**Background**

People who film themselves or make video calls at a desk need even light on the face and somewhere to put the phone. We want a USB-powered ring light on a mini tripod with a phone holder. It is a cheap product, bought on price, and is packed away between uses. We are a plastics moulder with a small metalworking shop, and plan 200,000 a year.

**Goals**

- A lit ring at least 180 mm across, seen as one even band and not as points.
- Warm, neutral and cool white, with dimming, all set by touch without disturbing the aim.
- Hold a phone of 250 g, 60 to 80 mm wide and up to 11 mm thick in its case, upright or sideways. The user sets its height and distance separately from the lamp's aim.
- Aim the lamp at least 30° from upright in every direction. It stays where it is put, and the stand stays up, with the phone in place.
- With the lamp upright and the phone in place, stand on a 6° slope.
- Legs that fold without tools into a bundle no more than 40 mm across and stay folded.

**Constraints**

- No more than 350 mm high in use, with feet inside a 300 mm circle.
- No more than 500 g without the phone.
- Powered from a USB-A socket giving 5 V and 2 A, up to 1.5 m away.
- Lamp and stand come apart by the standard 1/4-20 UNC tripod thread, so that each also works with other equipment.
- Indoor use in dry rooms.
- Plastic pieces must leave the mould finished, with no drilling afterwards.
- Assembly is by hand with simple tools.

# The design

### What the phone does to a light stand

The phone weighs 2.5 N and the product about 4 N, so the phone governs balance, aim and arm. It sits about 85 mm in front of the stand's axis and 155 mm above the aiming joint. I take the lamp with its phone holder as 250 g.

- **Arm:** stretched out level, it carries 2.5 N × 134 mm = 0.33 N·m at its root.
- **Aiming joint:** at 30° forward the phone is 150 mm out and the lamp's centre 70 mm. That asks for 2.5 × 0.15 + 2.5 × 0.07 = 0.55 N·m.
- **Feet:** four touch the desk 132 mm from the axis, so the nearest tipping edge is 132 × cos 45° = 93 mm away.

### Choices that set the layout

| Question | Chosen | Alternative | Why it loses |
|---|---|---|---|
| Where are the keys? | In the USB lead, on the desk | On the ring | A 2.6 N press at the ring's middle, 210 mm up, gives 0.55 N·m. Without a phone the stand resists about 4 N × 105 mm = 0.42 N·m, so it tips. |
| What carries the phone? | Gooseneck from a bridge in the ring | Arm with two hinges | Each hinge needs its own lock. The gooseneck holds any bend by itself. |
| How is the ball locked? | Screw, wedge and cup | Screw straight on the ball | A 250 N screw force gives at most 2 × 0.2 × 250 N × 7 mm = 0.7 N·m, little over the 0.55 needed, and its tip marks the ball. |
| How do the legs hinge? | Ball ends in a cast hub | Cross pins | Pins add a cross hole and a loose piece to each of 800,000 legs a year. |

### Light without visible points

The ring is 200 mm outside and 139 mm inside. Its board is to carry 36 warm and 36 cool LEDs, not in the model yet, in two rows, about 15 mm apart along each row. The opal dome's crown is 17 mm above the board, more than that spacing, so that neighbouring patches overlap.

At 22 mA each, 72 LEDs draw 1.6 A. The 2 m of lead lowers this a little. Warm, cool or both together give the three whites, and pulsing dims them.

### Locking the ball with two fingers

About 0.2 N·m on the M4 wing screw gives some 250 N. The screw drives a wedge with a 30° ramp under a cup, which lifts the 14 mm ball with about 300 N when greased. The housing's lip stands 25° off the axis, so its contact force is 300 / sin 25° = 710 N. With friction of 0.2 and a mean lever of about 5 mm against tilting, the lip holds 0.2 × 710 N × 5 mm = 0.7 N·m, and the cup's own friction brings this to about 1 N·m. This depends on the grease, which also lets the ramp release.

The neck leans 40° all round, and to 90° in a notch at the back. It is only 3.9 mm thick where it leaves the ball. At 0.55 N·m it sees 550 / 5.8 mm³ = 95 N/mm².

### Legs that stop, fold and stay

Each leg is a 6 mm rod with a 5.8 mm ball end. Its 4.4 mm neck swings 65.5° and stops on a cone under the hub cap. Folded, it meets the inner end of its slot. The slot leaves the bare neck 0.06 mm a side and has 0.6° of draft, so a spread leg rocks sideways by about 1°, or 2.3 mm at its foot; 0.1 mm and 1° of draft would allow 4 mm. Two stacked spring plates share some 195 N among the four balls, about 49 N on each, so at friction of 0.2 each leg holds 2 × 0.2 × 49 N × 2.9 mm = 57 N·mm against 21 N·mm from its own weight. The hub's central screw passes through the cap and projects 4.9 mm as the tripod stud.

### Keeping the phone where it is put

The gooseneck is bought to hold 0.7 N·m, twice the phone's 0.33 N·m. Its 12 mm square base sits in a channel in the bridge, so bending it sideways can't unscrew it. A thumb wheel draws it down.

The clamp's pads open from 55 to 87 mm and its lips to 86 mm. Two springs of 0.14 N/mm each are squeezed 15.6 mm when shut, which gives 4.4 N. At 60 mm they give 5.8 N, so pads on both sides need friction of only 2.5 / (2 × 5.8) = 0.22 to carry the phone. A 14 mm ball in a slit socket, closed by a nut, sets it upright or sideways.

### Materials and processes

| Pieces | Material and process | What this asks of the shape |
|---|---|---|
| Shell | ABS, moulded with one slide | 2 mm main wall; gooseneck slot and nut pocket open to the back |
| Diffuser | Opal PC, moulded | 1.5 mm crown; shallow snap bead |
| Clamp, socket nut, controller case | ABS, moulded | Threads and lips formed by slides, lifters or windows |
| Wing knob, platform disc | ABS, moulded over screw and insert | Plastic all round the metal |
| Ball | PA6-GF30, moulded over its stud | Gate at the hidden pole |
| Ball stud | Bolt steel, headed, rolled, neck turned, hardened | Plain round blank |
| Head housing, base plug, gooseneck's ball end | Aluminium 6061, turned, anodised | Bores open to one end; thread relief |
| Hub, cap, wedge | Zinc, die cast; cap tapped; hub painted with its slots masked | Draft; sockets open along the pull |
| Cup | Acetal, moulded | Gate on a recessed flat |
| Legs | Free-cutting steel rod, turned, painted up to the neck | Ball no larger than the rod |
| Feet | TPE, moulded | Bore 0.3 mm under the rod |
| Leg springs | Stainless strip, stamped | Plain ring |
| Jaw springs | Spring steel wire, coiled | Pegs to guide them |
| Keypad | Silicone, pressed | 0.8 mm web |
| Jaw pads | Foam, die cut | Round corners |
| Two boards | FR4, etched and reflowed | All LEDs on one face |

Bought in: gooseneck, thumb wheel, screws, square nut, key pin, brass insert, switches, strain relief, and leads with plug and sleeves.

### Assembly

1. Lay the legs in the hub, add springs and cap, drive the central screw and push on the feet.
2. Put ball and cup into the housing from below and press in the key pin. Add the greased wedge and wing screw, close with the plug, then run the disc onto the stud.
3. Glue the nut into the shell. Fit and solder the lead, screw down the board and snap on the diffuser.
4. Solder the leads to the control board and close the controller over board, sleeves and keypad.
5. Fit jaw, springs, cover and pads to the clamp, and start its nut.
6. Swage the ball end on the gooseneck and start its wheel.
7. Join head, stand and lamp. Slide in the gooseneck, tighten its wheel, snap on the clamp and tighten its nut.

### Check against the brief

| Target | Verdict |
|---|---|
| Ring at least 180 mm | Met: 200 mm |
| One even band | To be tested |
| Three whites, dimming, aim undisturbed | Aim: met, keys on the desk. Whites and dimming: open, two channels are wired, but their LEDs and driver are still to be drawn |
| Phone 60 to 80 mm wide, 11 mm thick | Met: lips open to 86 mm, with 12.5 mm behind them |
| Hold 250 g either way up | To be tested: pads need friction of 0.22, the clamp's ball a grip of 2.5 N × 26 mm = 0.07 N·m |
| Phone placed separately | Met for setting the phone: 87 mm of free gooseneck. Open for aiming, which carries the phone along: ask the buyer whether resetting it will do, or move the neck to the stand |
| Aim 30° every way | Met: 40° |
| Aim stays put | To be tested: about 1 N·m against 0.55, or 0.6 with the gooseneck stretched |
| Stand stays up at 30° with phone | Met as drawn by the sums below: centre of mass 81 mm out forward and 62 mm sideways, edge at 93 mm. With the gooseneck stretched, 89 mm is too close on estimated weights: weigh and tip it, and shorten the neck if it fails; whether four feet rock is to be tested |
| 6° slope | To be tested: about 18° estimated |
| Folded bundle 40 mm | Met for the stand: 33 mm at the hub cap; with the head on, 44 mm across its wing knob, so shorten both knob and screw, as the screw alone would bring the knob against the housing, or ask the buyer whether unscrewing the head will do |
| Legs stay folded | To be tested |
| Height 350 mm, feet in 300 mm | Met: 310 mm and 272 mm |
| 500 g | To be weighed: about 480 g with controller and leads |
| 5 V, 2 A, 1.5 m away | Lead: met, 2 m. Current: to be measured once the LEDs and driver are drawn, 1.6 A at most by the sum above |
| 1/4-20 thread | Met at lamp and stand |
| No drilling of plastics; hand assembly | Drilling: met, all holes are moulded. Assembly: missed at the gooseneck's ball end, which needs a swaging tool; have the gooseneck's maker swage it on |
| Cheap | Not costed |

Leaning forward with a phone is what asks for four legs. Without controller and leads the product is about 430 g, so at 30° the common centre of mass lies (250 × 150 + 250 × 70) / 680 = 81 mm out, inside the 93 mm edge. With the gooseneck stretched level, the phone is up to 75 × sin 30° + 134 = 172 mm out and the centre 89 mm. At 30° sideways it lies 250 × (78 + 61) / 680 = 51 mm aside and 250 × (85 + 10) / 680 = 35 mm in front, 62 mm from the axis. Three legs of the same reach would put the edge at 66 mm and tip forward from about 17°; filling the 300 mm circle would move that edge only to 73 mm. The fourth leg costs 30 g, and whether four feet rock on a desk has to be tested. At the full 40° forward the stand is on the edge at the worst heading, so there the user must turn a leg toward the phone. Leaning back with a phone, the stand tips from about 79°. Both stay open: the housing's mouth and notch must stop the neck sooner.

Two more weak spots remain. A fall from the desk can bend the ball's slim neck. The lamp's square nut is kept in its open pocket only by a drop of glue while the stud is out. Before release, a drop test must settle the neck's thickness, and the pocket needs a moulded catch.

design.py (build123d, millimetres) builds the pieces and their assembly, and ends with product, the parts list, where each made piece names the folder of its shop programs. Its other words: bodies: what moves as one, the first standing still; joins: how the copies of a body hold; joints: a tree, each at 0 in the pose drawn; after: joints that move first; holds_by: the pair that keeps a setting, or hand, or load; lifted: off the floor for this move; flexible: thin and springy; stops: copies that meet at the end of a range; followers: pushed along until they touch; springs: their two ends; cables: drawn only; order: each copy with the way it comes from, and how far; show: about six seconds of the product at work; comes_out: pulls right out; limbs: a latch, tab or flap that bends as part of its piece; carries: the load of its use; yearly: how many are made in a year; spec: the ratings, loads, sizes and flows of such a product; turn: leaves its place by turning; lead: screwed in along its way. Part 1 of 2:

FILE: design.py
"""Desktop ring light on a four-legged mini stand, with a ball head, a phone holder and a controller in its USB lead."""
from math import cos, degrees, radians, sin, sqrt, tan

from build123d import *


DRAFT, FINE_DRAFT = 1, 0.6
UNC_D, UNC_PITCH, UNC_DRILL, UNC_HOLE = 6.35, 1.27, 5.1, 6.8  # 1/4-20 UNC, the tripod thread of ISO 1222
STUD_OUT = 6  # how far the ball's and the gooseneck's studs project
NUT_AF, NUT_H, NUT_ROOM = 11.1, 5.6, 6.1  # 1/4-20 square nut to ASME B18.2.2, and room for the thickest
BOARD_SCREW, CASE_SCREW = (2.9, 9.5, 5.5, 2.4), (2.2, 6.5, 4.2, 1.8)  # thread, length, head, head height
PILOT, POST_D, SCREW_HOLE = 1.75, 4.6, 2.5  # seats of the case screws
PCB_T = 1
PLAY, SLIDE_PLAY = 0.1, 0.15  # a side
GATE_SINK = 0.6  # room for a gate's vestige

# Stand; hub and cap have z = 0 at the legs' pivots
LEG_D, LEG_L, LEG_SPREAD, LEG_HEADINGS = 6, 135, 65.5, (56, 146, 236, 326)
LEG_NECK_D, LEG_NECK_L, LEG_SHOULDER, LEG_CHAMFER = 4.4, 7.8, 9.3, 0.8
LEG_BALL_D, PIVOT_R = 5.8, 10.5  # ball ends in the hub
LEG_PLAY = 0.06  # a side, of the unpainted necks in the hub's slots, which are masked from its paint
FOOT_D, FOOT_L, FOOT_END, FOOT_R, FOOT_LIP = 8, 17, 2, 3, 0.8
HUB_D, HUB_FOOT_D, HUB_H = 31, 28.5, 5.5
CAP_D, CAP_H, CAP_TOP_D, CAP_BEVEL = 33, 5.5, 27, 1.2
CAP_BOSS_D, CAP_BOSS_L, CAP_ROOM_R, CAP_ROOM_H = 10, 1.2, 13.6, 4.2
PLATE_D, PLATE_HOLE, PLATE_T, PLATE_PRELOAD, PLATE_SEAT_R = 24, 10.5, 0.5, 0.25, 5.8  # two stacked leg springs, about 49 N on each ball
HUB_SCREW_L, HUB_SCREW_HEAD, HUB_SCREW_CONE = 15.9, 12.7, 3.65  # 1/4-20 x 5/8 countersunk to ASME B18.3
PLATE_Z = LEG_BALL_D / 2 - PLATE_PRELOAD  # drawn flat, into the balls that dish it
PIVOT_Z = (LEG_L + FOOT_END - FOOT_R) * cos(radians(LEG_SPREAD)) + (FOOT_D / 2 - FOOT_R) * sin(radians(LEG_SPREAD)) + FOOT_R

# Ball head; z = 0 at the housing's lower face
HEAD_D, HEAD_H, HEAD_DOME, HEAD_CORNER, HEAD_TOP_D, MOUTH_D, EDGE = 25.5, 24, 2.2, 1, 13.6, 12.2, 0.3
GROOVE_Z, GROOVE_W, GROOVE_DEPTH = 2, 1.3, 0.4
BORE_D, SEAT_ANGLE, NOTCH_W = 15, 25, 5  # bore, conical lip and the notch at the back
FLANGE_H = 1.5
SPANNER_D, SPANNER_SPAN = 2.5, 20  # holes for a pin spanner
PLUG_M, PLUG_PITCH, PLUG_L, PLUG_TAP_L, RELIEF_D, RELIEF_W = 16, 1, 6, 7.5, 14.4, 1.6  # M16x1
BALL_D, BALL_Z, NECK_L, NECK_FOOT_D, NECK_TOP_D = 14, 20, 13, 3.9, 4.8
STUD_HEAD_D, STUD_HEAD_H = 8, 6  # knurled head inside the ball
DISC_D, DISC_H, DISC_WALL = 28, 7.5, 2
INSERT_D, INSERT_L = 8, 7  # knurled brass insert in the disc
LOCK_M, LOCK_PITCH, LOCK_L, LOCK_Z, LOCK_HEADING = 4, 0.7, 16, 10, 160
KNOB_D, KNOB_SPAN, KNOB_WING, KNOB_L, KNOB_OVER, KNOB_EDGE, KNOB_TURN = 11, 18, 4, 10, 6.5, 1.3, 12
WEDGE_BORE, WEDGE_H, WEDGE_FLAT, RAMP = 4.4, 4.3, 4.8, 30  # greased, so that the ramp lets go
WEDGE_IN, WEDGE_OUT = 1.5, 1  # its room to tighten and to loosen
CUP_D, CUP_BORE, CUP_FOOT, CUP_H = 14.7, 8, 1, 10.3
CUP_FLAT = CUP_D / 2 - GATE_SINK
KEY_PIN_D, KEY_PIN_L, KEY_PIN_R = 2, 6, 5.7  # spring pin to ISO 8752 opposite the screw, and its tip from the axis
CUP_APEX = BALL_Z - PLUG_L - BALL_D / sqrt(2)  # of its 90 degree seat
NECK_START = sqrt(BALL_D ** 2 - NECK_FOOT_D ** 2) / 2
STUD_L = NECK_L + DISC_H + STUD_OUT
HEAD_Z = PIVOT_Z + CAP_H + FLANGE_H
BLOCK_Z = HEAD_Z + BALL_Z + NECK_L + DISC_H

# Lamp; z = 0 at the shell's rim, +z the way it shines
RING_R, OPENING_R, SHELL_H, SHELL_R = 100, 69.5, 20, 12.5
WALL, POCKET_WALL, RIB, WEB_Z = 2, 1.6, 1.2, -10
DOME_H, DOME_T = 14.5, 1.5
RIM_T, SKIRT_T, SKIRT_H, SKIRT_PLAY, BEAD, BEAD_Z = 1.4, 1, 4.6, 0.15, 0.5, -2.5  # the diffuser's lap and snap
STUD_BACK, NECK_BACK = 12.5, 14  # ball stud and gooseneck behind the rim
BLOCK_W, BLOCK_H, BLOCK_DROP, BLOCK_FRONT = 39, 10, 102.5, 5.7
BRIDGE_DROP, SEAT_T = 58.5, 1.8
BAND_R = (RING_R + OPENING_R) / 2
BOARD_W, BOARD_Z, BOSSES, BOSS_D, BOSS_PILOT, BOARD_HOLE = 18, -5, 6, 5.8, 2.3, 3.2
LEAD_D, LEAD_ANGLE = 3.8, 281  # the lead enters the back beside the block
BUSH_HOLE, BUSH_FLATS, BUSH_PANEL, BUSH_SEAT_D = 8, 7.3, 1.6, 12  # cut-out and seat of the strain relief bushing
BUSH_Z = WALL - BUSH_PANEL - SHELL_H
RETURN_OFFSET = 6.8  # the board's two return tracks from its middle
LED_PADS = [(0, side * RETURN_OFFSET - BAND_R) for side in (1, 0, -1)]  # warm, +5 V, cool
RING_Z = BLOCK_Z + BLOCK_DROP

# Gooseneck; z = 0 on the bridge
ARM_D, ARM_GROOVE, ARM_TURNS, ARM_BENDS = 8.1, 0.35, 44, ((105, 25), (53, 45))  # bends: radius, angle
FERRULE_D, FERRULE_L, ARM_GRIP = 9.5, 11, 7
BASE_AF, BASE_H, WHEEL_D, WHEEL_H = 12, 2, 22, 4  # square base sunk in the bridge, and the thumb wheel under it
END_BALL_D, END_NECK_D, END_NECK_L, END_FERRULE_L, END_L, END_LEAD_IN = 14, 5.6, 11, 8, 21, 0.2  # ball end

# Phone clamp; z = 0 at its back, +z toward the phone
CLAMP_W, CLAMP_H, CLAMP_D, CLAMP_CORNER, CLAMP_EDGE = 63, 26, 23, 3.5, 2.5
SEAM_X, JAW_X, LIP_X, LIP_Z, LIP_RAMP, RIM_Z = 22.5, 29, 27, 21.2, 0.7, 8
COVER_H, COVER_T, COVER_Z = 23.5, 1.3, 7.4
COVER_END = GATE_SINK - JAW_X  # its gated end stands clear of the fixed jaw, under the pad
FLOOR, CLAMP_WALL, TRAVEL = 1.4, 1.8, 32
TONGUE_W, EAR_T, PEG_W, PEG_L, POSTS_X = 10.2, 2, 2.2, 12, (-23.5, 17.5)
PAD_H, PAD_W, PAD_T, PAD_R = 22, 12, 1.5, 1
SPRING_D, SPRING_WIRE, SPRING_COILS, SPRING_FREE = 5.7, 0.45, 20, 61  # together 4.5 N shut and 13.5 N wide open
SOCKET_Z, SOCKET_SLIT, SOCKET_ROOT, SOCKET_BARB = -12, 1.5, 1.2, 0.25  # slit boss, whose fingers reach past the ball's middle
SOCKET_M, SOCKET_PITCH, THREAD_DEPTH, THREAD_PLAY, THREAD_END = 21, 2, 1, 0.2, -8.5  # its moulded thread
FINGER_END, FINGER_R, FINGER_CONE = -14.4, 7.9, 15
COLLAR_D, COLLAR_LOBES, COLLAR_Z = 27, 6, (-2.5, -15.5)
LUGS, LUG_ARC, LUG_Z, CONE_Z = 3, 60, -5.5, -12.2  # the nut's thread is one turn in three lugs; mouth of its cone
ROOM_H = CLAMP_H - 2 * CLAMP_WALL
ROOM_X = PLAY - LIP_X
EAR_X = ROOM_X + 2 * PLAY + EAR_T
SPRING_L = SEAM_X - CLAMP_WALL - EAR_X
SPRING_Y, SPRING_Z = (TONGUE_W + ROOM_H) / 4, (FLOOR + COVER_Z) / 2

# Controller in the lead; it lies behind the rear leg
CASE_L, CASE_W, CASE_H, CASE_R, CASE_WALL, CASE_SPLIT, CASE_LAP = 86, 23, 11.6, 5, 1.8, 5.8, 1
CASE_AWAY, PLUG_AWAY = 205, 310
SLEEVE_NECK_D, SLEEVE_FLANGE, SLEEVE_L, JACKET_END = 5.2, (7, 9, 2), 11, -9  # bend reliefs moulded on the leads
CASE_POSTS = [(x, y) for x in (35, -35) for y in (6, -6)]
HEAD_SEAT_Z, POST_Z = 2.9, 4.3
CONTROL_L, CONTROL_W, CONTROL_Z, RAIL_Y = 62, 18.6, 3.5, 7.2
KEYS_X, KEY_D, KEY_OUT, KEY_WEB, SWITCH_H = [9.5 * (k - 1.5) for k in range(4)], 6.5, 0.2, 0.8, 4.3
USB_PADS, LAMP_PADS = [(28.5, y) for y in (2.1, -2.1)], [(-28.5, y) for y in (4.2, 0, -4.2)]

LOW = (Align.CENTER, Align.CENTER, Align.MIN)


def outline(*corners):
    """A face through corners (u, v), or (u, v, radius) where one is rounded."""
    with BuildSketch() as face:
        Polygon(*[c[:2] for c in corners], align=None)
        for u, v, radius in (c for c in corners if len(c) == 3):
            fillet(face.vertices().sort_by_distance((u, v, 0))[0], radius)
    return face.sketch


def turned(*corners):
    """A solid of revolution about z, from the corners (r, z) of its half section."""
    with BuildPart() as solid:
        with BuildSketch(Plane.XZ):
            add(outline(*corners))
        revolve(axis=Axis.Z)
    return solid.part


def span(u0, u1, v0, v1):
    return outline((u0, v0), (u1, v0), (u1, v1), (u0, v1))


def lean(height, angle=DRAFT):
    return height * tan(radians(angle))


def seat_z(r, ball_d=BALL_D, angle=SEAT_ANGLE):
    """Height over a ball's centre at which the cone that touches it has the radius r."""
    return (ball_d / 2 - r * cos(radians(angle))) / sin(radians(angle))


# ---------------------------------------------------------------- lamp
def ring_body():
    slope = lean(SHELL_H)
    return turned((OPENING_R, 0), (OPENING_R + slope, -SHELL_H, SHELL_R), (RING_R - slope, -SHELL_H, SHELL_R), (RING_R, 0))


def trough():
    inner, outer, floor, slope = OPENING_R + WALL, RING_R - WALL, WALL - SHELL_H, lean(SHELL_H - WALL)
    rim, ledge = RING_R - RIM_T, -SKIRT_H - 0.4
    groove = [(outer - 0.1, ledge - 1), (rim - 0.1, ledge), (rim + BEAD - 0.05, BEAD_Z - 0.9), (rim + BEAD - 0.05, BEAD_Z), (rim - 0.05, BEAD_Z + BEAD)]
    return turned((OPENING_R + RIM_T, 0), (OPENING_R + RIM_T + 0.1, ledge), (inner + 0.1, ledge - 1), (inner + slope, floor, SHELL_R - WALL),
                  (outer - slope, floor, SHELL_R - WALL), *groove, (rim, 0))


def make_shell():
    nut_y, seat_y = -BLOCK_DROP + SEAT_T, -BRIDGE_DROP - BASE_H  # where the block's nut and the gooseneck's base bear
    pocket, key = NUT_AF / 2 + PLAY, BASE_AF / 2 + PLAY
    side, rib_x = pocket + POCKET_WALL, WHEEL_D / 2 + 1.5
    with BuildPart() as shell:
        # mounting block, cored from behind on both sides of its nut
        with BuildSketch(Plane.XZ.offset(BLOCK_DROP)):
            back = BLOCK_W / 2 - lean(SHELL_H - BLOCK_FRONT)
            add(outline((-back, -SHELL_H), (back, -SHELL_H), (BLOCK_W / 2, -BLOCK_FRONT), (-BLOCK_W / 2, -BLOCK_FRONT)))
        extrude(amount=-BLOCK_H)
        with BuildSketch(Plane.XY.offset(-SHELL_H)):
            add(span(side, back - WALL, nut_y, nut_y + BLOCK_H))
            mirror(about=Plane.YZ)
        extrude(amount=SHELL_H - BLOCK_FRONT - WALL, taper=DRAFT, mode=Mode.SUBTRACT)
        # bridge: front wall and shelf, open behind
        with BuildSketch():
            Circle(BAND_R - 3)
            add(span(-RING_R, RING_R, -RING_R, -BRIDGE_DROP + lean(NECK_BACK, FINE_DRAFT)), mode=Mode.INTERSECT)
        extrude(amount=-SHELL_H, taper=FINE_DRAFT)
        with BuildSketch(Plane.XY.offset(-SHELL_H)):
            add(span(-RING_R, RING_R, -BAND_R, -BRIDGE_DROP - SEAT_T))
        extrude(amount=SHELL_H - WALL, taper=FINE_DRAFT, mode=Mode.SUBTRACT)
        # seat that keys the gooseneck's base, slotted to the back for its stud, between two ribs down to the ring
        with BuildSketch(Plane.XZ.offset(BRIDGE_DROP + 1)):
            add(outline((-key - WALL, -1), (key + WALL, -1), (key + WALL - 0.3, -SHELL_H), (0.3 - key - WALL, -SHELL_H)))
        extrude(amount=BASE_H + WALL - 1)
        with BuildSketch(Plane.XY.offset(-1)):
            add(span(rib_x - POCKET_WALL / 2, rib_x + POCKET_WALL / 2, -BAND_R, -BRIDGE_DROP - 1))
            mirror(about=Plane.YZ)
        extrude(amount=-NECK_BACK - 2, taper=FINE_DRAFT)
        with BuildSketch(Plane.XZ.offset(-seat_y)):
            add(outline((PLAY - key, -WALL), (key - PLAY, -WALL), (key + PLAY, -SHELL_H), (-key - PLAY, -SHELL_H)))
        extrude(amount=-2 * BASE_H, mode=Mode.SUBTRACT)
        with BuildSketch(Plane.XZ.offset(-seat_y)):
            with Locations((0, -SHELL_H)):
                SlotCenterToCenter(2 * (SHELL_H - NECK_BACK), UNC_HOLE, rotation=90)
        extrude(amount=WALL, mode=Mode.SUBTRACT)
        add(ring_body())
        add(trough(), mode=Mode.SUBTRACT)
        with BuildSketch(Plane.XY.offset(WALL / 2 - SHELL_H)):  # roof over the block's nut
            add(span(-side, side, nut_y, nut_y + NUT_ROOM + POCKET_WALL))
        extrude(amount=SHELL_H - WALL / 2 - BLOCK_FRONT, taper=DRAFT)
        with BuildPart():  # two webs across the trough carry the phone's moment from bridge to block
            with BuildSketch(Plane.XY.offset(WEB_Z)):
                with Locations((0, -BAND_R)), GridLocations(2 * pocket, 0, 2, 1):
                    Rectangle(RIB, RING_R - OPENING_R - WALL)
            extrude(amount=-SHELL_H, taper=-FINE_DRAFT)
            add(ring_body(), mode=Mode.INTERSECT)
        with BuildSketch(Plane.XY.offset(NUT_AF / 2 - STUD_BACK)):  # pocket that keeps a 1/4-20 square nut from turning
            add(span(-pocket, pocket, nut_y, nut_y + NUT_ROOM))
        extrude(amount=STUD_BACK - NUT_AF / 2 - SHELL_H, taper=-FINE_DRAFT, mode=Mode.SUBTRACT)
        with Locations(Location((0, -BLOCK_DROP, -STUD_BACK), (90, 0, 0))):
            Cylinder(UNC_HOLE / 2, 3 * SEAT_T, mode=Mode.SUBTRACT)
        # ribbed bosses under the board
        with BuildPart():
            with BuildSketch(Plane.XY.offset(BOARD_Z)):
                with PolarLocations(BAND_R, BOSSES):
                    Circle(BOSS_D / 2)
                    Rectangle(RING_R - OPENING_R - WALL, RIB)
            extrude(amount=-SHELL_H, taper=-FINE_DRAFT)
            add(ring_body(), mode=Mode.INTERSECT)
        with Locations((0, 0, BOARD_Z)), PolarLocations(BAND_R, BOSSES):
            Cone(BOSS_PILOT / 2 - lean(12.5, FINE_DRAFT), BOSS_PILOT / 2, 12.5, align=(Align.CENTER, Align.CENTER, Align.MAX), mode=Mode.SUBTRACT)
        with Locations((0, 0, BUSH_Z)), PolarLocations(BAND_R, 1, LEAD_ANGLE):
            Cylinder(BUSH_SEAT_D / 2, WALL, align=(Align.CENTER, Align.CENTER, Align.MAX), mode=Mode.SUBTRACT)
        add(bush_hole(), mode=Mode.SUBTRACT)
    return shell.part


def bush_hole():
    with BuildPart() as hole:
        with BuildSketch(Plane.XY.offset(BUSH_Z)):
            with PolarLocations(BAND_R, 1, LEAD_ANGLE):
                Circle(BUSH_HOLE / 2)
                Rectangle(BUSH_FLATS, BUSH_HOLE + 1, mode=Mode.INTERSECT)
        extrude(amount=BUSH_PANEL + 0.5)
    return hole.part


def make_diffuser():
    inner, outer = OPENING_R + RIM_T + SKIRT_PLAY, RING_R - RIM_T - SKIRT_PLAY
    half = RING_R - BAND_R
    radius = (half ** 2 + DOME_H ** 2) / (2 * DOME_H)
    with BuildPart() as diffuser:
        with BuildSketch(Plane.XZ):
            with Locations((BAND_R, DOME_H - radius)):
                Circle(radius)
            add(span(0, RING_R + 1, -2 * radius, 0), mode=Mode.SUBTRACT)
            # two skirts in the trough; bead and groove are ramped, so that the shell strips off its core
            add(outline((inner, 0), (inner + 0.05, -SKIRT_H), (outer - 0.05, -SKIRT_H), (outer + BEAD, BEAD_Z - 0.6), (outer + BEAD, BEAD_Z), (outer, BEAD_Z + BEAD), (outer, 0)))
            with BuildSketch(mode=Mode.SUBTRACT):
                with Locations((BAND_R, DOME_H - radius)):
                    Circle(radius - DOME_T)
                add(span(0, RING_R, -SKIRT_H, 0))
                add(outline((inner + SKIRT_T, -SKIRT_H), (outer - SKIRT_T, -SKIRT_H), (outer - SKIRT_T - 0.2, DOME_H), (inner + SKIRT_T + 0.2, DOME_H)), mode=Mode.INTERSECT)
        revolve(axis=Axis.Z)
    return diffuser.part


def make_led_board():
    with BuildPart() as board:
        with BuildSketch():
            Circle(BAND_R + BOARD_W / 2)
            Circle(BAND_R - BOARD_W / 2, mode=Mode.SUBTRACT)
            with PolarLocations(BAND_R, BOSSES):
                Circle(BOARD_HOLE / 2, mode=Mode.SUBTRACT)
        extrude(amount=PCB_T)
    return board.part


def make_square_nut():
    with BuildPart() as nut:
        Box(NUT_AF, NUT_AF, NUT_H, align=LOW)
        Hole(UNC_D / 2)
    return nut.part


def make_tapping_screw(d, length, head_d, head_h):
    with BuildPart() as screw:
        add(turned((0, -length), (0.1 * d, -length), (d / 2, 0.8 * d - length), (d / 2, 0), (head_d / 2, 0), (head_d / 2, 0.58 * head_h), (head_d / 3, head_h), (0, head_h)))
        with Locations((0, 0, head_h)), PolarLocations(0, 2, 0, 180):
            Box(d, 0.22 * d, head_h, mode=Mode.SUBTRACT)
    return screw.part


def make_strain_relief():
    neck = BUSH_PANEL + 0.1
    with BuildPart() as bush:
        add(turned((0, 0), (0, -7.2), (BUSH_HOLE / 2 - 0.9, -7.2), (BUSH_HOLE / 2 + 0.5, -neck), (BUSH_HOLE / 2 - 0.1, -neck), (BUSH_HOLE / 2 - 0.1, 0)))
        Box(BUSH_FLATS - 0.2, 20, 20, mode=Mode.INTERSECT)
        with BuildSketch():
            Circle(5.5)
            Rectangle(BUSH_FLATS + 2.4, 12, mode=Mode.INTERSECT)
        extrude(amount=4.8)
        fillet(bush.faces().sort_by(Axis.Z)[-1].edges(), 0.8)
        Hole(LEAD_D / 2)
    return bush.part


# ---------------------------------------------------------------- ball head
def make_head_housing():
    r, root = HEAD_D / 2, HEAD_D / 2 - GROOVE_DEPTH
    with BuildPart() as housing:
        add(turned((PLUG_M / 2, 0), (r - EDGE, 0), (r, EDGE), (r, GROOVE_Z), (root, GROOVE_Z), (root, GROOVE_Z + GROOVE_W), (r, GROOVE_Z + GROOVE_W),
                   (r, HEAD_H - HEAD_DOME, HEAD_CORNER), (HEAD_TOP_D / 2, HEAD_H), (MOUTH_D / 2, HEAD_H), (MOUTH_D / 2, BALL_Z + seat_z(MOUTH_D / 2)),
                   (BORE_D / 2, BALL_Z + seat_z(BORE_D / 2)), (BORE_D / 2, PLUG_TAP_L), (PLUG_M / 2, PLUG_TAP_L)))
        with BuildSketch(Plane.XZ):
            with Locations((0, BALL_Z + 5)):
                SlotCenterToCenter(10, NOTCH_W, rotation=90)
        extrude(amount=-HEAD_D, mode=Mode.SUBTRACT)
        with Locations(Rot(0, 0, LOCK_HEADING) * Pos(0, 0, LOCK_Z) * Rot(0, 90, 0)):
            Cylinder(LOCK_M / 2, HEAD_D, align=LOW, mode=Mode.SUBTRACT)
            Cylinder(KEY_PIN_D / 2, 2 * HEAD_D, mode=Mode.SUBTRACT)
    return housing.part


def make_base_plug():
    r, m = HEAD_D / 2, PLUG_M / 2
    with BuildPart() as plug:
        add(turned((0, -FLANGE_H), (r - EDGE, -FLANGE_H), (r, EDGE - FLANGE_H), (r, -EDGE), (r - EDGE, 0), (RELIEF_D / 2, 0), (RELIEF_D / 2, RELIEF_W),
                   (m, RELIEF_W), (m, PLUG_L - 0.7), (m - 0.7, PLUG_L), (0, PLUG_L)))
        Hole(UNC_D / 2)  # 1/4-20 UNC
        with PolarLocations(SPANNER_SPAN / 2, 2):
            Hole(SPANNER_D / 2)
    return plug.part

def make_ball_stud():
    m, r, h = UNC_D / 2, STUD_HEAD_D / 2, STUD_HEAD_H / 2
    return turned((0, -h), (r, -h, 0.5), (r, h, 0.5), (NECK_FOOT_D / 2, h, 0.5), (NECK_FOOT_D / 2, NECK_START), (NECK_TOP_D / 2, NECK_L), (m, NECK_L + 0.8),
                  (m, STUD_L - 0.8), (m - 0.8, STUD_L), (0, STUD_L))  # 1/4-20 UNC


def make_ball():
    with BuildPart() as ball:
        Sphere(BALL_D / 2)
        add(make_ball_stud(), mode=Mode.SUBTRACT)
    return ball.part


RAMP_PLANE = Plane(Pos(0, 0, WEDGE_H) * Rot(0, -RAMP, 0))

def make_wedge():
    with BuildPart() as wedge:
        with BuildSketch():  # a lens that meets the bore at each end of its travel
            with Locations((WEDGE_IN, 0)):
                Circle(CUP_D / 2)
            with Locations((-WEDGE_OUT, 0)):
                Circle(CUP_D / 2, mode=Mode.INTERSECT)
        extrude(amount=CUP_H, taper=DRAFT)
        Cone(WEDGE_BORE / 2, WEDGE_BORE / 2 + lean(CUP_H), CUP_H, align=LOW, mode=Mode.SUBTRACT)
        with BuildSketch():  # seat of the screw's tip
            add(span(WEDGE_FLAT + lean(LOCK_Z - PLUG_L - LOCK_M / 2), CUP_D, -LOCK_M / 2 - 0.4, LOCK_M / 2 + 0.4))
        extrude(amount=CUP_H, taper=-DRAFT, mode=Mode.SUBTRACT)
        split(bisect_by=RAMP_PLANE, keep=Keep.BOTTOM)
    return wedge.part


def make_cup():
    with BuildPart() as cup:
        add(turned((CUP_BORE / 2 + lean(CUP_H), CUP_FOOT), (CUP_D / 2 - lean(CUP_H, FINE_DRAFT), CUP_FOOT), (CUP_D / 2, CUP_H), (CUP_H - CUP_APEX, CUP_H),
                   (CUP_BORE / 2, CUP_APEX + CUP_BORE / 2)))
        with BuildSketch():  # groove for the key pin; the cup's ramp in turn keeps the wedge in line with the screw
            add(span(-CUP_D, 0.4 - KEY_PIN_R, -KEY_PIN_D / 2 - 0.35, KEY_PIN_D / 2 + 0.35))
        extrude(amount=LOCK_Z - PLUG_L + KEY_PIN_D, taper=DRAFT, mode=Mode.SUBTRACT)
        with BuildSketch(Plane.XY.offset(CUP_H)):  # flat that keeps the gate off the bore, on a side that the ramp doesn't load
            add(span(-CUP_D, CUP_D, CUP_FLAT, CUP_D))
        extrude(amount=-CUP_H, taper=-FINE_DRAFT, mode=Mode.SUBTRACT)
        split(bisect_by=RAMP_PLANE, keep=Keep.TOP)
    return cup.part


def make_key_pin():
    with BuildPart() as pin:
        Cylinder(KEY_PIN_D / 2, KEY_PIN_L, align=LOW)
        chamfer(pin.edges().filter_by(GeomType.CIRCLE), 0.2)
        Hole(KEY_PIN_D / 2 - 0.4)
        with Locations((KEY_PIN_D / 2, 0, 0)):
            Box(KEY_PIN_D, 0.24, KEY_PIN_L, align=LOW, mode=Mode.SUBTRACT)
    return pin.part


def make_lock_screw():
    with BuildPart() as screw:
        with BuildSketch():
            RegularPolygon(3.5, 6, major_radius=False)
        extrude(amount=2.8)
        add(turned((0, 0), (0, -LOCK_L), (LOCK_M / 2 - 0.45, -LOCK_L), (LOCK_M / 2, 0.48 - LOCK_L), (LOCK_M / 2, 0)))
    return screw.part


def make_wing_knob():
    with BuildPart() as knob:
        with BuildSketch(Plane.XY.offset(KNOB_OVER)) as plan:
            Circle(KNOB_D / 2)
            RectangleRounded(KNOB_SPAN, KNOB_WING, 1.5)
            fillet([v for v in plan.vertices() if 4 < abs(v.X) < KNOB_D / 2 and abs(v.Y) > 1], 4)
        extrude(amount=-KNOB_L, taper=-FINE_DRAFT)
        fillet(knob.edges().group_by(Axis.Z)[-1], 0.6)
        fillet(knob.edges().group_by(Axis.Z)[0], KNOB_EDGE)
        add(make_lock_screw(), mode=Mode.SUBTRACT)
    return knob.part


def make_disc_insert():
    return turned((UNC_D / 2, 0), (INSERT_D / 2, 0), (INSERT_D / 2, INSERT_L), (UNC_D / 2, INSERT_L))  # 1/4-20 UNC; its knurl is left plain


def make_platform_disc():
    with BuildPart() as disc:
        add(turned((0, 0), (DISC_D / 2, 0), (DISC_D / 2 - lean(DISC_H, 2), DISC_H, 0.4), (0, DISC_H)))
        with BuildSketch():  # cored from below between six ribs
            Circle(DISC_D / 2 - DISC_WALL)
            Circle((INSERT_D + UNC_D) / 2, mode=Mode.SUBTRACT)
            with PolarLocations(0, 3, 0, 180):
                Rectangle(DISC_D, 1.2, mode=Mode.SUBTRACT)
        extrude(amount=DISC_H - DISC_WALL, taper=DRAFT, mode=Mode.SUBTRACT)
        for r in (6, 8, 10, 12):  # grip grooves
            add(turned((r - 0.5, DISC_H), (r, DISC_H - 0.4), (r + 0.5, DISC_H)), mode=Mode.SUBTRACT)
        Hole(UNC_HOLE / 2)
        Cylinder(INSERT_D / 2, INSERT_L, align=LOW, mode=Mode.SUBTRACT)
    return disc.part


# ---------------------------------------------------------------- stand
def hub_slots():
    """Room for the legs' necks; the inner ends stop the legs when they hang straight down."""
    with BuildPart() as slots:
        with BuildSketch(Plane.XY.offset(-HUB_H)):
            with PolarLocations(PIVOT_R + LEG_PLAY + 5, len(LEG_HEADINGS)):
                SlotCenterToCenter(10, LEG_NECK_D + 2 * LEG_PLAY)
        extrude(amount=HUB_H, taper=-FINE_DRAFT)
    return slots.part


def make_hub():
    with BuildPart() as hub:
        add(turned((HUB_SCREW_HEAD / 2, -HUB_H), (HUB_FOOT_D / 2, -HUB_H, 1), (HUB_D / 2, 0), (CAP_BOSS_D / 2 + 0.15, 0), (CAP_BOSS_D / 2 + PLAY, -CAP_BOSS_L),
                   (UNC_HOLE / 2, -CAP_BOSS_L), (UNC_HOLE / 2, HUB_SCREW_CONE * (HUB_SCREW_HEAD - UNC_HOLE) / (HUB_SCREW_HEAD - UNC_D) - HUB_H)))
        with BuildPart(mode=Mode.SUBTRACT) as pockets:  # cored between the sockets
            with BuildSketch() as plan:
                Circle(HUB_D / 2 - 2.5)
                Circle(CAP_BOSS_D / 2 + 1.5, mode=Mode.SUBTRACT)
                with PolarLocations(HUB_D / 4, len(LEG_HEADINGS)):
                    Rectangle(HUB_D / 2, LEG_BALL_D + 3.6, mode=Mode.SUBTRACT)
                fillet(plan.vertices(), 1)
            extrude(amount=1.8 - HUB_H, taper=4)
            fillet(pockets.edges().group_by(Axis.Z)[0], 0.5)
        with PolarLocations(PIVOT_R, len(LEG_HEADINGS)):
            Sphere(LEG_BALL_D / 2 + 0.03, mode=Mode.SUBTRACT)
        add(hub_slots(), mode=Mode.SUBTRACT)
    return hub.part


def make_hub_cap(bore=UNC_D):
    spread = radians(LEG_SPREAD)
    stop_r = PIVOT_R + LEG_NECK_D / 2 / cos(spread)  # the rim is a cone on which the spread legs' necks bear
    shoulder, room = PLATE_Z + 2 * PLATE_T, PLATE_D / 2 + 0.4
    with BuildPart() as cap:
        add(turned((0, -CAP_BOSS_L), (CAP_BOSS_D / 2 - 0.1, -CAP_BOSS_L), (CAP_BOSS_D / 2 + 0.1, shoulder), (PLATE_SEAT_R, shoulder), (PLATE_SEAT_R + 0.3, shoulder + 0.2),
                   (room, CAP_ROOM_H, 0.3), (room + 0.1, LEG_BALL_D / 2), (CAP_ROOM_R, (stop_r - CAP_ROOM_R) / tan(spread)), (stop_r, 0), (CAP_D / 2, 0),
                   (CAP_D / 2 - lean(CAP_H, 1.5), CAP_H - CAP_BEVEL, 0.8), (CAP_TOP_D / 2, CAP_H), (0, CAP_H)))
        Hole(bore / 2)  # 1/4-20 UNC
    return cap.part


def make_hub_screw():
    with BuildPart() as screw:
        add(turned((0, 0), (HUB_SCREW_HEAD / 2, 0), (UNC_D / 2, HUB_SCREW_CONE), (UNC_D / 2, HUB_SCREW_L - 0.8), (UNC_D / 2 - 0.8, HUB_SCREW_L), (0, HUB_SCREW_L)))
        with BuildSketch():
            RegularPolygon(2, 6, major_radius=False)
        extrude(amount=2.8, mode=Mode.SUBTRACT)
    return screw.part


def make_leg_spring():
    with BuildPart() as plate:
        Cylinder(PLATE_D / 2, PLATE_T, align=LOW)
        Hole(PLATE_HOLE / 2)
    return plate.part


def make_leg():
    r, neck = LEG_D / 2, LEG_NECK_D / 2
    with BuildPart() as leg:
        Sphere(LEG_BALL_D / 2)
        add(turned((0, 0), (0, -LEG_L), (r - LEG_CHAMFER, -LEG_L), (r, LEG_CHAMFER - LEG_L), (r, -LEG_SHOULDER), (neck, -LEG_NECK_L), (neck, 0)))
    return leg.part


def make_foot():
    bore = LEG_D / 2 - 0.15  # stretched over the leg
    with BuildPart() as foot:
        add(turned((0, -FOOT_END), (FOOT_D / 2, -FOOT_END, FOOT_R), (FOOT_D / 2 + lean(FOOT_L, FINE_DRAFT), FOOT_L - FOOT_END, FOOT_LIP), (bore, FOOT_L - FOOT_END),
                   (bore, LEG_CHAMFER), (bore - LEG_CHAMFER, 0), (0, 0)))
    return foot.part


# ---------------------------------------------------------------- gooseneck
def along_arm(length):
    """The place at that length along the bent arm, from the top of the lower ferrule."""
    place = Pos(0, 0, FERRULE_L + min(length, 0))
    length = max(length, 0)
    for radius, angle in ARM_BENDS:
        turn = min(radians(angle), length / radius)
        place *= Pos(0, -radius, 0) * Rot(degrees(turn), 0, 0) * Pos(0, radius, 0)
        length -= turn * radius
    return place * Pos(0, 0, length)


ARM_L = sum(radius * radians(angle) for radius, angle in ARM_BENDS)


def swage(r, bite=ARM_GROOVE):
    """Corners (r, z) of the ring by which the ball end's ferrule is pressed into the arm."""
    return [(r, ARM_GRIP / 2 - 1), (r - bite, ARM_GRIP / 2), (r, ARM_GRIP / 2 + 1)]


def arm_half(first, last):
    """The wound arm between two lengths; it bends all along, and is drawn as two halves that turn on each other."""
    ribs = [((k + part) * ARM_L / ARM_TURNS, ARM_D / 2 - dip) for k in range(ARM_TURNS) for part, dip in ((0, ARM_GROOVE), (0.25, 0), (0.75, 0))]
    rings = [(-ARM_GRIP, ARM_D / 2), (-0.4, ARM_D / 2), *ribs, (ARM_L, ARM_D / 2), *[(ARM_L + z, r) for r, z in swage(ARM_D / 2)], (ARM_L + ARM_GRIP, ARM_D / 2)]
    with BuildPart() as arm:
        add(Solid.make_loft([Wire.make_circle(r, Plane(along_arm(s))) for s, r in rings if first - 0.01 < s < last + 0.01], ruled=True))
    return arm.part


def make_gooseneck_lower_arm():
    return arm_half(-ARM_GRIP, ARM_L / 2)


def make_gooseneck_upper_arm():
    return arm_half(ARM_L / 2, ARM_L + ARM_GRIP)


def make_gooseneck_stud_end():
    m, r, floor, tip = UNC_D / 2, FERRULE_D / 2, FERRULE_L - ARM_GRIP, -BASE_H - STUD_OUT
    with BuildPart() as end:
        add(turned((0, tip), (m - 0.6, tip), (m, tip + 0.6), (m, 0), (r, 0), (r, FERRULE_L, 0.4), (ARM_D / 2, FERRULE_L), (ARM_D / 2, floor), (0, floor)))  # 1/4-20 UNC
        with BuildSketch():
            RectangleRounded(BASE_AF, BASE_AF, 0.5)
        extrude(amount=-BASE_H)
    return end.part


def make_thumb_wheel():
    with BuildPart() as wheel:
        with BuildSketch():
            Circle(WHEEL_D / 2)
            with PolarLocations(WHEEL_D / 2 + 0.2, 30):  # knurl
                Circle(0.7, mode=Mode.SUBTRACT)
        extrude(amount=WHEEL_H)
        Hole(UNC_D / 2)  # 1/4-20 UNC
    return wheel.part


def make_ball_end(bore=ARM_D, bite=ARM_GROOVE):
    """As swaged on the arm; a wider bore and no bite give the blank, with the same metal in its ferrule."""
    r, neck = sqrt(FERRULE_D ** 2 - ARM_D ** 2 + bore ** 2) / 2, END_NECK_D / 2
    with BuildPart() as end:
        add(turned((0, ARM_GRIP), (bore / 2, ARM_GRIP), *swage(bore / 2, bite)[::-1], (bore / 2, END_LEAD_IN), (bore / 2 + END_LEAD_IN, 0), (r - END_LEAD_IN, 0),
                   (r, END_LEAD_IN), *swage(r, bite), (r, END_FERRULE_L), (neck, END_L - END_NECK_L), (neck, END_L), (0, END_L)))
        with Locations((0, 0, END_L)):
            Sphere(END_BALL_D / 2)
    return end.part


# ---------------------------------------------------------------- phone clamp
def finger_r(z):
    """Radius of the cone on which the nut closes the socket's fingers."""
    return FINGER_R + lean(z - FINGER_END, FINGER_CONE)


def jaw_face(floor):
    """Corners (x, z) of a jaw's inside, from the floor to the edge of its lip."""
    return [(JAW_X, floor), (JAW_X, LIP_Z), (LIP_X, LIP_Z + LIP_RAMP)]


def phone_room(floor):
    """What lies between the jaws and behind their lips."""
    with BuildPart() as room:
        with BuildSketch(Plane.XZ):
            add(outline((0, floor), *jaw_face(floor), (LIP_X + 0.1, CLAMP_D), (0, CLAMP_D)))
            mirror(about=Plane.YZ)
        extrude(amount=CLAMP_H / 2, both=True)
    return room.part


def clamp_half(x0, x1, floor):
    """The part of the shut clamp between x0 and x1, with its jaw and lip."""
    with BuildPart() as half:
        with BuildSketch(Plane.XY.offset(CLAMP_EDGE)) as plan:
            RectangleRounded(CLAMP_W, CLAMP_H, CLAMP_CORNER)
            add(span(x0, x1, -CLAMP_H, CLAMP_H), mode=Mode.INTERSECT)
        extrude(amount=-CLAMP_EDGE)
        fillet([e for e in half.edges().group_by(Axis.Z)[0] if abs(e.center().X - SEAM_X) > 0.1], CLAMP_EDGE - 0.1)
        extrude(plan.sketch, amount=CLAMP_D - CLAMP_EDGE, taper=DRAFT)
        add(phone_room(floor), mode=Mode.SUBTRACT)
        fillet(half.edges().group_by(Axis.Z)[-1], 0.6)
    return half.part


def thread_turn(r, z, heading=0, arc=360):
    """A 60 degree thread's ridge or groove with its narrow side at radius r; it rises from z at that heading."""
    deep, narrow = THREAD_DEPTH + 0.2, 0.21
    wide = narrow + lean(deep, 30)
    with BuildPart() as turn:
        with BuildLine():
            Helix(SOCKET_PITCH, SOCKET_PITCH * arc / 360, r)
        with BuildSketch(Plane.XZ):
            add(outline((r, -narrow), (r + deep, -wide), (r + deep, wide), (r, narrow)))
        sweep(is_frenet=True)
    return Pos(0, 0, z) * Rot(0, 0, heading) * turn.part


def socket_boss():
    """The slit socket that the gooseneck's ball snaps into."""
    m, core, r = SOCKET_M / 2, SOCKET_M / 2 - THREAD_DEPTH, END_BALL_D / 2
    mouth, bore, shoulder = r - SOCKET_BARB, r - 0.5, THREAD_END - 1.5
    with BuildPart() as boss:
        add(turned((0, -SOCKET_ROOT), (0, FINGER_END), (FINGER_R, FINGER_END), (finger_r(shoulder), shoulder), (m, THREAD_END + 0.5), (m, -SOCKET_ROOT)))
        for k in range(-2, 3):
            add(thread_turn(core, LUG_Z + k * SOCKET_PITCH), mode=Mode.SUBTRACT)
        add(turned((0, 0), (0, -SOCKET_ROOT), (m + 0.05, -SOCKET_ROOT), (m + 0.1, 0)))
        add(turned((0, 0), (0, FINGER_END), (mouth + 0.2, FINGER_END), (mouth, SOCKET_Z - sqrt(r ** 2 - mouth ** 2)), (bore, SOCKET_Z), (bore - 0.15, 0)), mode=Mode.SUBTRACT)
        add(socket_slits(), mode=Mode.SUBTRACT)
        add(turned((2, 0), (2.2, SOCKET_Z), (3.1, SOCKET_Z), (3.3, 0)))  # collar that the fingers draw the ball against
        with Locations((0, 0, SOCKET_Z)):
            Sphere(r, mode=Mode.SUBTRACT)
    return boss.part


def socket_slits():
    with BuildPart() as slits:
        with BuildSketch(Plane.XY.offset(-SOCKET_ROOT)):
            with PolarLocations(0, 2, 0, 180):
                Rectangle(SOCKET_M + 2, SOCKET_SLIT)
        extrude(amount=2 * FINGER_END, taper=-FINE_DRAFT)
    return slits.part


def make_clamp_body():
    with BuildPart() as body:
        add(clamp_half(-CLAMP_W, SEAM_X, RIM_Z))
        with BuildSketch(Plane.XY.offset(FLOOR)):  # room for tongue and springs
            add(span(ROOM_X + PLAY, SEAM_X - CLAMP_WALL, -ROOM_H / 2, ROOM_H / 2))
            add(span(PLAY - JAW_X, CLAMP_W, -TONGUE_W / 2 - SLIDE_PLAY, TONGUE_W / 2 + SLIDE_PLAY))
        extrude(amount=RIM_Z - FLOOR, taper=-FINE_DRAFT, mode=Mode.SUBTRACT)
        with BuildSketch(Plane.XY.offset(COVER_Z)):
            add(span(-JAW_X, CLAMP_W, -COVER_H / 2 - PLAY, COVER_H / 2 + PLAY))
        extrude(amount=COVER_T, mode=Mode.SUBTRACT)
        with BuildSketch():  # cored from behind under the jaw
            with Locations(*[(PLAY - JAW_X, s * SPRING_Y, 0) for s in (1, -1)]):
                SlotOverall(3.2, 1.6, rotation=90)
        extrude(amount=RIM_Z - 2.2, taper=DRAFT, mode=Mode.SUBTRACT)
        with Locations(*[(x, 0, 0) for x in POSTS_X]):
            Cylinder(SCREW_HOLE / 2, FLOOR, align=LOW, mode=Mode.SUBTRACT)
        add(socket_boss())
    return body.part


def make_sliding_jaw():
    stop = POSTS_X[1] - POST_D / 2 - TRAVEL  # the tie between the rails meets the cover's post
    with BuildPart() as jaw:
        add(clamp_half(SEAM_X, CLAMP_W, COVER_Z + COVER_T))
        with BuildSketch():  # cored from behind
            with Locations(((SEAM_X + CLAMP_WALL + JAW_X) / 2, 0)):
                RectangleRounded(JAW_X - SEAM_X - CLAMP_WALL, ROOM_H - 1.5, 1.5)
        extrude(amount=COVER_Z + COVER_T - CLAMP_WALL, taper=DRAFT, mode=Mode.SUBTRACT)
        with BuildSketch(Plane.XY.offset(CLAMP_EDGE)) as tongue:  # two rails, a tie and an ear for each spring
            add(span(3 * PLAY - JAW_X, SEAM_X + 1, POST_D / 2 + 2 * PLAY, TONGUE_W / 2))
            add(span(EAR_X - EAR_T, EAR_X, TONGUE_W / 2, ROOM_H / 2 - 2 * SLIDE_PLAY))
            add(span(stop - 2.5, stop, 0, TONGUE_W / 2))
            mirror(about=Plane.XZ)
        extrude(amount=COVER_Z - SLIDE_PLAY - CLAMP_EDGE, taper=FINE_DRAFT)
        extrude(tongue.sketch, amount=FLOOR + SLIDE_PLAY - CLAMP_EDGE)
        with BuildSketch(Plane.XY.offset(CLAMP_EDGE)):  # pegs that hold the springs
            add(span(EAR_X - 1, EAR_X + PEG_L, SPRING_Y - PEG_W / 2, SPRING_Y + PEG_W / 2))
            mirror(about=Plane.XZ)
        extrude(amount=2 * (SPRING_Z - CLAMP_EDGE), taper=DRAFT)
    return jaw.part


def make_clamp_cover():
    with BuildPart() as cover:
        with BuildSketch(Plane.XY.offset(COVER_Z)):
            add(span(COVER_END, SEAM_X - 2 * PLAY, -COVER_H / 2, COVER_H / 2))
        extrude(amount=COVER_T, taper=3)
        with Locations(*[(x, 0, FLOOR) for x in POSTS_X]):  # screw posts
            Cone(POST_D / 2 - 0.06, POST_D / 2, COVER_Z - FLOOR, align=LOW)
            Cylinder(PILOT / 2, COVER_Z - FLOOR, align=LOW, mode=Mode.SUBTRACT)
    return cover.part


def make_jaw_pad():
    with BuildPart() as pad:
        with BuildSketch():
            RectangleRounded(PAD_W, PAD_H, PAD_R)
        extrude(amount=PAD_T)
    return pad.part


def make_jaw_spring():
    with BuildPart() as spring:
        Cylinder(SPRING_D / 2, SPRING_L, align=LOW)
        Hole(SPRING_D / 2 - SPRING_WIRE)
    return spring.part


def lug_windows():
    """Openings in the nut's back, through which the mould reaches the rear flank of each lug."""
    bore = SOCKET_M / 2 + THREAD_PLAY
    with BuildPart() as windows:
        for heading in range(0, 360, 360 // LUGS):
            top, foot = LUG_Z + SOCKET_PITCH * (heading + LUG_ARC / 2) / 360, COLLAR_Z[1] - 1
            with BuildSketch(Plane.XZ.rotated((0, 0, heading))):
                add(outline((bore - THREAD_DEPTH - 0.1, top), (bore - THREAD_DEPTH - 0.25, foot), (bore + 0.25, foot), (bore + 0.1, top)))
            revolve(axis=Axis.Z, revolution_arc=LUG_ARC)
    return windows.part


def nut_room():
    mouth, end = COLLAR_Z
    bore = SOCKET_M / 2 + THREAD_PLAY
    return turned((0, mouth), (0, end + 0.5), (finger_r(end + 0.5), end + 0.5), (finger_r(CONE_Z), CONE_Z), (finger_r(CONE_Z) + 0.3, CONE_Z + 0.3),
                  (bore - 0.05, CONE_Z + 0.3), (bore + 0.05, mouth))


def make_socket_nut():
    mouth, end = COLLAR_Z
    hole = finger_r(end + 0.5)
    with BuildPart() as nut:
        with BuildSketch(Plane.XY.offset(mouth)):
            Circle(COLLAR_D / 2)
            with PolarLocations(COLLAR_D / 2 + 7, COLLAR_LOBES, 30):  # finger hollows
                Circle(8, mode=Mode.SUBTRACT)
        extrude(amount=end - mouth, taper=DRAFT)
        add(turned((0, mouth), (0, end), (COLLAR_D / 2 - 1.4, end), (COLLAR_D / 2 + 0.1, end + 2), (COLLAR_D / 2 + 0.1, mouth)), mode=Mode.INTERSECT)
        # its cone closes the fingers and stays clear of the ball
        add(nut_room(), mode=Mode.SUBTRACT)
        add(turned((0, end), (hole + 0.5, end), (hole, end + 0.5), (0, end + 0.5)), mode=Mode.SUBTRACT)
        add(lug_windows(), mode=Mode.SUBTRACT)
        for heading in range(0, 360, 360 // LUGS):
            add(thread_turn(SOCKET_M / 2 + THREAD_PLAY - THREAD_DEPTH, LUG_Z + SOCKET_PITCH * heading / 360 - PLAY, heading, LUG_ARC))
    return nut.part

# ---------------------------------------------------------------- controller and plug
def case_box(way, inset):
    with BuildPart() as box:
        with BuildSketch(Plane.XY.offset(CASE_SPLIT)):
            RectangleRounded(CASE_L - 2 * inset, CASE_W - 2 * inset, CASE_R - inset)
        extrude(amount=way * (CASE_SPLIT - inset), taper=DRAFT)
        fillet(box.edges().group_by(Axis.Z)[-1 if way > 0 else 0], 2.2 - inset)
    return box.part

def case_half(way):
    """A tray that reaches down (-1) or up (1) from the split; the base's lip enters a rebate in the lid all round."""
    with BuildPart() as half:
        add(case_box(way, 0))
        add(case_box(way, CASE_WALL), mode=Mode.SUBTRACT)
        inset = (CASE_WALL - way * PLAY) / 2
        with BuildSketch(Plane.XY.offset(CASE_SPLIT)):
            RectangleRounded(CASE_L - 2 * inset, CASE_W - 2 * inset, CASE_R - inset)
            if way < 0:
                RectangleRounded(CASE_L - 2 * CASE_WALL, CASE_W - 2 * CASE_WALL, CASE_R - CASE_WALL, mode=Mode.SUBTRACT)
        extrude(amount=CASE_LAP + way * PLAY, mode=Mode.ADD if way < 0 else Mode.SUBTRACT)
        with BuildSketch(Plane.YZ):  # seats of the leads' sleeves
            with Locations((0, CASE_SPLIT - way * CASE_SPLIT)):
                SlotCenterToCenter(2 * CASE_SPLIT, SLEEVE_NECK_D, rotation=90)
        extrude(amount=CASE_L, both=True, mode=Mode.SUBTRACT)
    return half.part


def make_controller_base():
    with BuildPart() as base:
        add(case_half(-1))
        with BuildSketch(Plane.XY.offset(CONTROL_Z)):  # ledges under the board
            with GridLocations(0, 2 * RAIL_Y, 1, 2):
                Rectangle(CONTROL_L - 4, 1.1)
        extrude(amount=1 - CONTROL_Z)
        with Locations(*CASE_POSTS):  # screw bosses, which also stop the board's ends
            with Locations((0, 0, 1.2)):
                Cone(3.8, 3.7, POST_Z - 1.2, align=LOW)
            Cone(2.45, 2.4, HEAD_SEAT_Z, align=LOW, mode=Mode.SUBTRACT)
            Cylinder(SCREW_HOLE / 2, POST_Z, align=LOW, mode=Mode.SUBTRACT)
    return base.part


def make_controller_lid():
    with BuildPart() as lid:
        add(case_half(1))
        with Locations(*[(x, y, POST_Z) for x, y in CASE_POSTS]):
            Cone(POST_D / 2 - 0.1, POST_D / 2, CASE_H - 1 - POST_Z, align=LOW)
            Cone(PILOT / 2 + 0.03, PILOT / 2 - 0.03, CASE_H - 1.2 - POST_Z, align=LOW, mode=Mode.SUBTRACT)
        with Locations(*[(x, 0, CASE_H - CASE_WALL) for x in KEYS_X]):
            Cylinder(KEY_D / 2 + 0.25, CASE_WALL, align=LOW, mode=Mode.SUBTRACT)
    return lid.part


def make_keypad():
    top, length = CASE_H - CASE_WALL, 2 * KEYS_X[-1] + KEY_D + 4
    with BuildPart() as keypad:
        with BuildSketch(Plane.XY.offset(top)):
            Rectangle(length, 2 * RAIL_Y + 1.5)
        extrude(amount=-KEY_WEB)
        with BuildSketch(Plane.XY.offset(top)):  # rails, squeezed between lid and board
            with GridLocations(0, 2 * RAIL_Y, 1, 2):
                Rectangle(length, 1.5)
        extrude(amount=CONTROL_Z + PCB_T - 0.2 - top)
        with Locations(*[(x, 0, top) for x in KEYS_X]):
            Cone(KEY_D / 2, KEY_D / 2 - 0.1, CASE_WALL + KEY_OUT, align=LOW)
        fillet(keypad.edges().group_by(Axis.Z)[-1], 0.5)
    return keypad.part


def make_control_board():
    with BuildPart() as board:
        with BuildSketch():
            RectangleRounded(CONTROL_L, CONTROL_W, 1)
        extrude(amount=PCB_T)
    return board.part


def make_switch_body():
    with BuildPart() as body:
        Box(6, 6, 3.5, align=LOW)
        with GridLocations(4.5, 0, 2, 1):
            Box(0.7, 9, 0.3, align=LOW)
        with Locations((0, 0, 2.2)):
            Cylinder(1.85, 2, align=LOW, mode=Mode.SUBTRACT)
    return body.part


def make_switch_button():
    return turned((0, 2.7), (1.75, 2.7), (1.75, SWITCH_H, 0.15), (0, SWITCH_H))


def make_lead_sleeve():
    """Its flange bears inside the case's end wall and takes a pull on the lead; its ribbed tail eases the bend."""
    neck, inside = SLEEVE_NECK_D / 2, -CASE_WALL - PLAY
    with BuildPart() as sleeve:
        add(turned((0, inside), (neck, inside), (neck, PLAY), (neck + 1, PLAY), (LEAD_D / 2 + 0.6, SLEEVE_L), (0, SLEEVE_L)))
        for z in (3, 5.5, 8):
            add(turned((LEAD_D / 2 + 0.5, z), (neck + 1, z), (neck + 1, z + 1), (LEAD_D / 2 + 0.5, z + 1)), mode=Mode.SUBTRACT)
        with Locations((0, 0, inside - SLEEVE_FLANGE[2])):
            Box(*SLEEVE_FLANGE, align=LOW)
        Hole(LEAD_D / 2)
    return sleeve.part


def make_usb_shell():
    with BuildPart() as shell:  # USB-A, 12 x 4.5
        with BuildSketch():
            RectangleRounded(12, 4.5, 0.5)
            Rectangle(11.4, 3.9, mode=Mode.SUBTRACT)
        extrude(amount=12)
        with Locations((-2.8, 0, 5.8), (2.8, 0, 5.8)):
            Box(2.3, 9, 2.3, mode=Mode.SUBTRACT)
    return shell.part


def make_usb_grip():
    with BuildPart() as grip:
        with BuildSketch():
            RectangleRounded(16, 8, 2.4)
        extrude(amount=-19)
        fillet(grip.edges().group_by(Axis.Z)[0], 1)
        add(turned((0, -19), (0, -28), (2.4, -28), (3.2, -19)))
        with Locations((0, -0.975, 0)):
            Box(11.4, 1.95, 11.7, align=LOW)  # the tongue with its contacts
    return grip.part


# ---------------------------------------------------------------- places
HUB = Pos(0, 0, PIVOT_Z)
PIVOTS = [HUB * Rot(0, 0, heading) * Pos(PIVOT_R, 0, 0) for heading in LEG_HEADINGS]
LEGS = [pivot * Rot(0, -LEG_SPREAD, 0) for pivot in PIVOTS]
HEAD = Pos(0, 0, HEAD_Z)
BALL = HEAD * Pos(0, 0, BALL_Z)
WEDGE = HEAD * Rot(0, 0, LOCK_HEADING) * Pos(0, 0, PLUG_L)
LOCK = WEDGE * Pos(WEDGE_FLAT + LOCK_L, 0, LOCK_Z - PLUG_L) * Rot(0, 90, 0) * Rot(0, 0, 90 + KNOB_TURN)
LAMP = Location((0, -STUD_BACK, RING_Z), (90, 0, 0))
BUSH = LAMP * Rot(0, 0, LEAD_ANGLE) * Location((BAND_R, 0, BUSH_Z), (180, 0, 0))
NECK = Pos(0, NECK_BACK - STUD_BACK, RING_Z - BRIDGE_DROP)
NECK_RISE = 90 - sum(angle for _, angle in ARM_BENDS)
ARM_MIDDLE, NECK_END = NECK * along_arm(ARM_L / 2), NECK * along_arm(ARM_L)
CLAMP = Location((NECK_END * Pos(0, 0, END_L)).position, (90, 0, 0)) * Pos(0, 0, -SOCKET_Z)
CASE = Rot(0, 0, LEG_HEADINGS[0]) * Pos(CASE_AWAY, 0, 0)
SLEEVES = [CASE * Location((s * CASE_L / 2, 0, CASE_SPLIT), (0, 90 * s, 0)) for s in (-1, 1)]
SWITCHES = [CASE * Pos(x, 0, CONTROL_Z + PCB_T) for x in KEYS_X]
PLUG = Rot(0, 0, LEG_HEADINGS[0]) * Pos(PLUG_AWAY, 0, 4) * Rot(0, 90, 0) * Rot(0, 0, 90)

if __name__ == "__main__":
    leg, foot, pad, spring, sleeve = make_leg(), make_foot(), make_jaw_pad(), make_jaw_spring(), make_lead_sleeve()
    board_screw, case_screw = make_tapping_screw(*BOARD_SCREW), make_tapping_screw(*CASE_SCREW)
    switch_body, switch_button = make_switch_body(), make_switch_button()
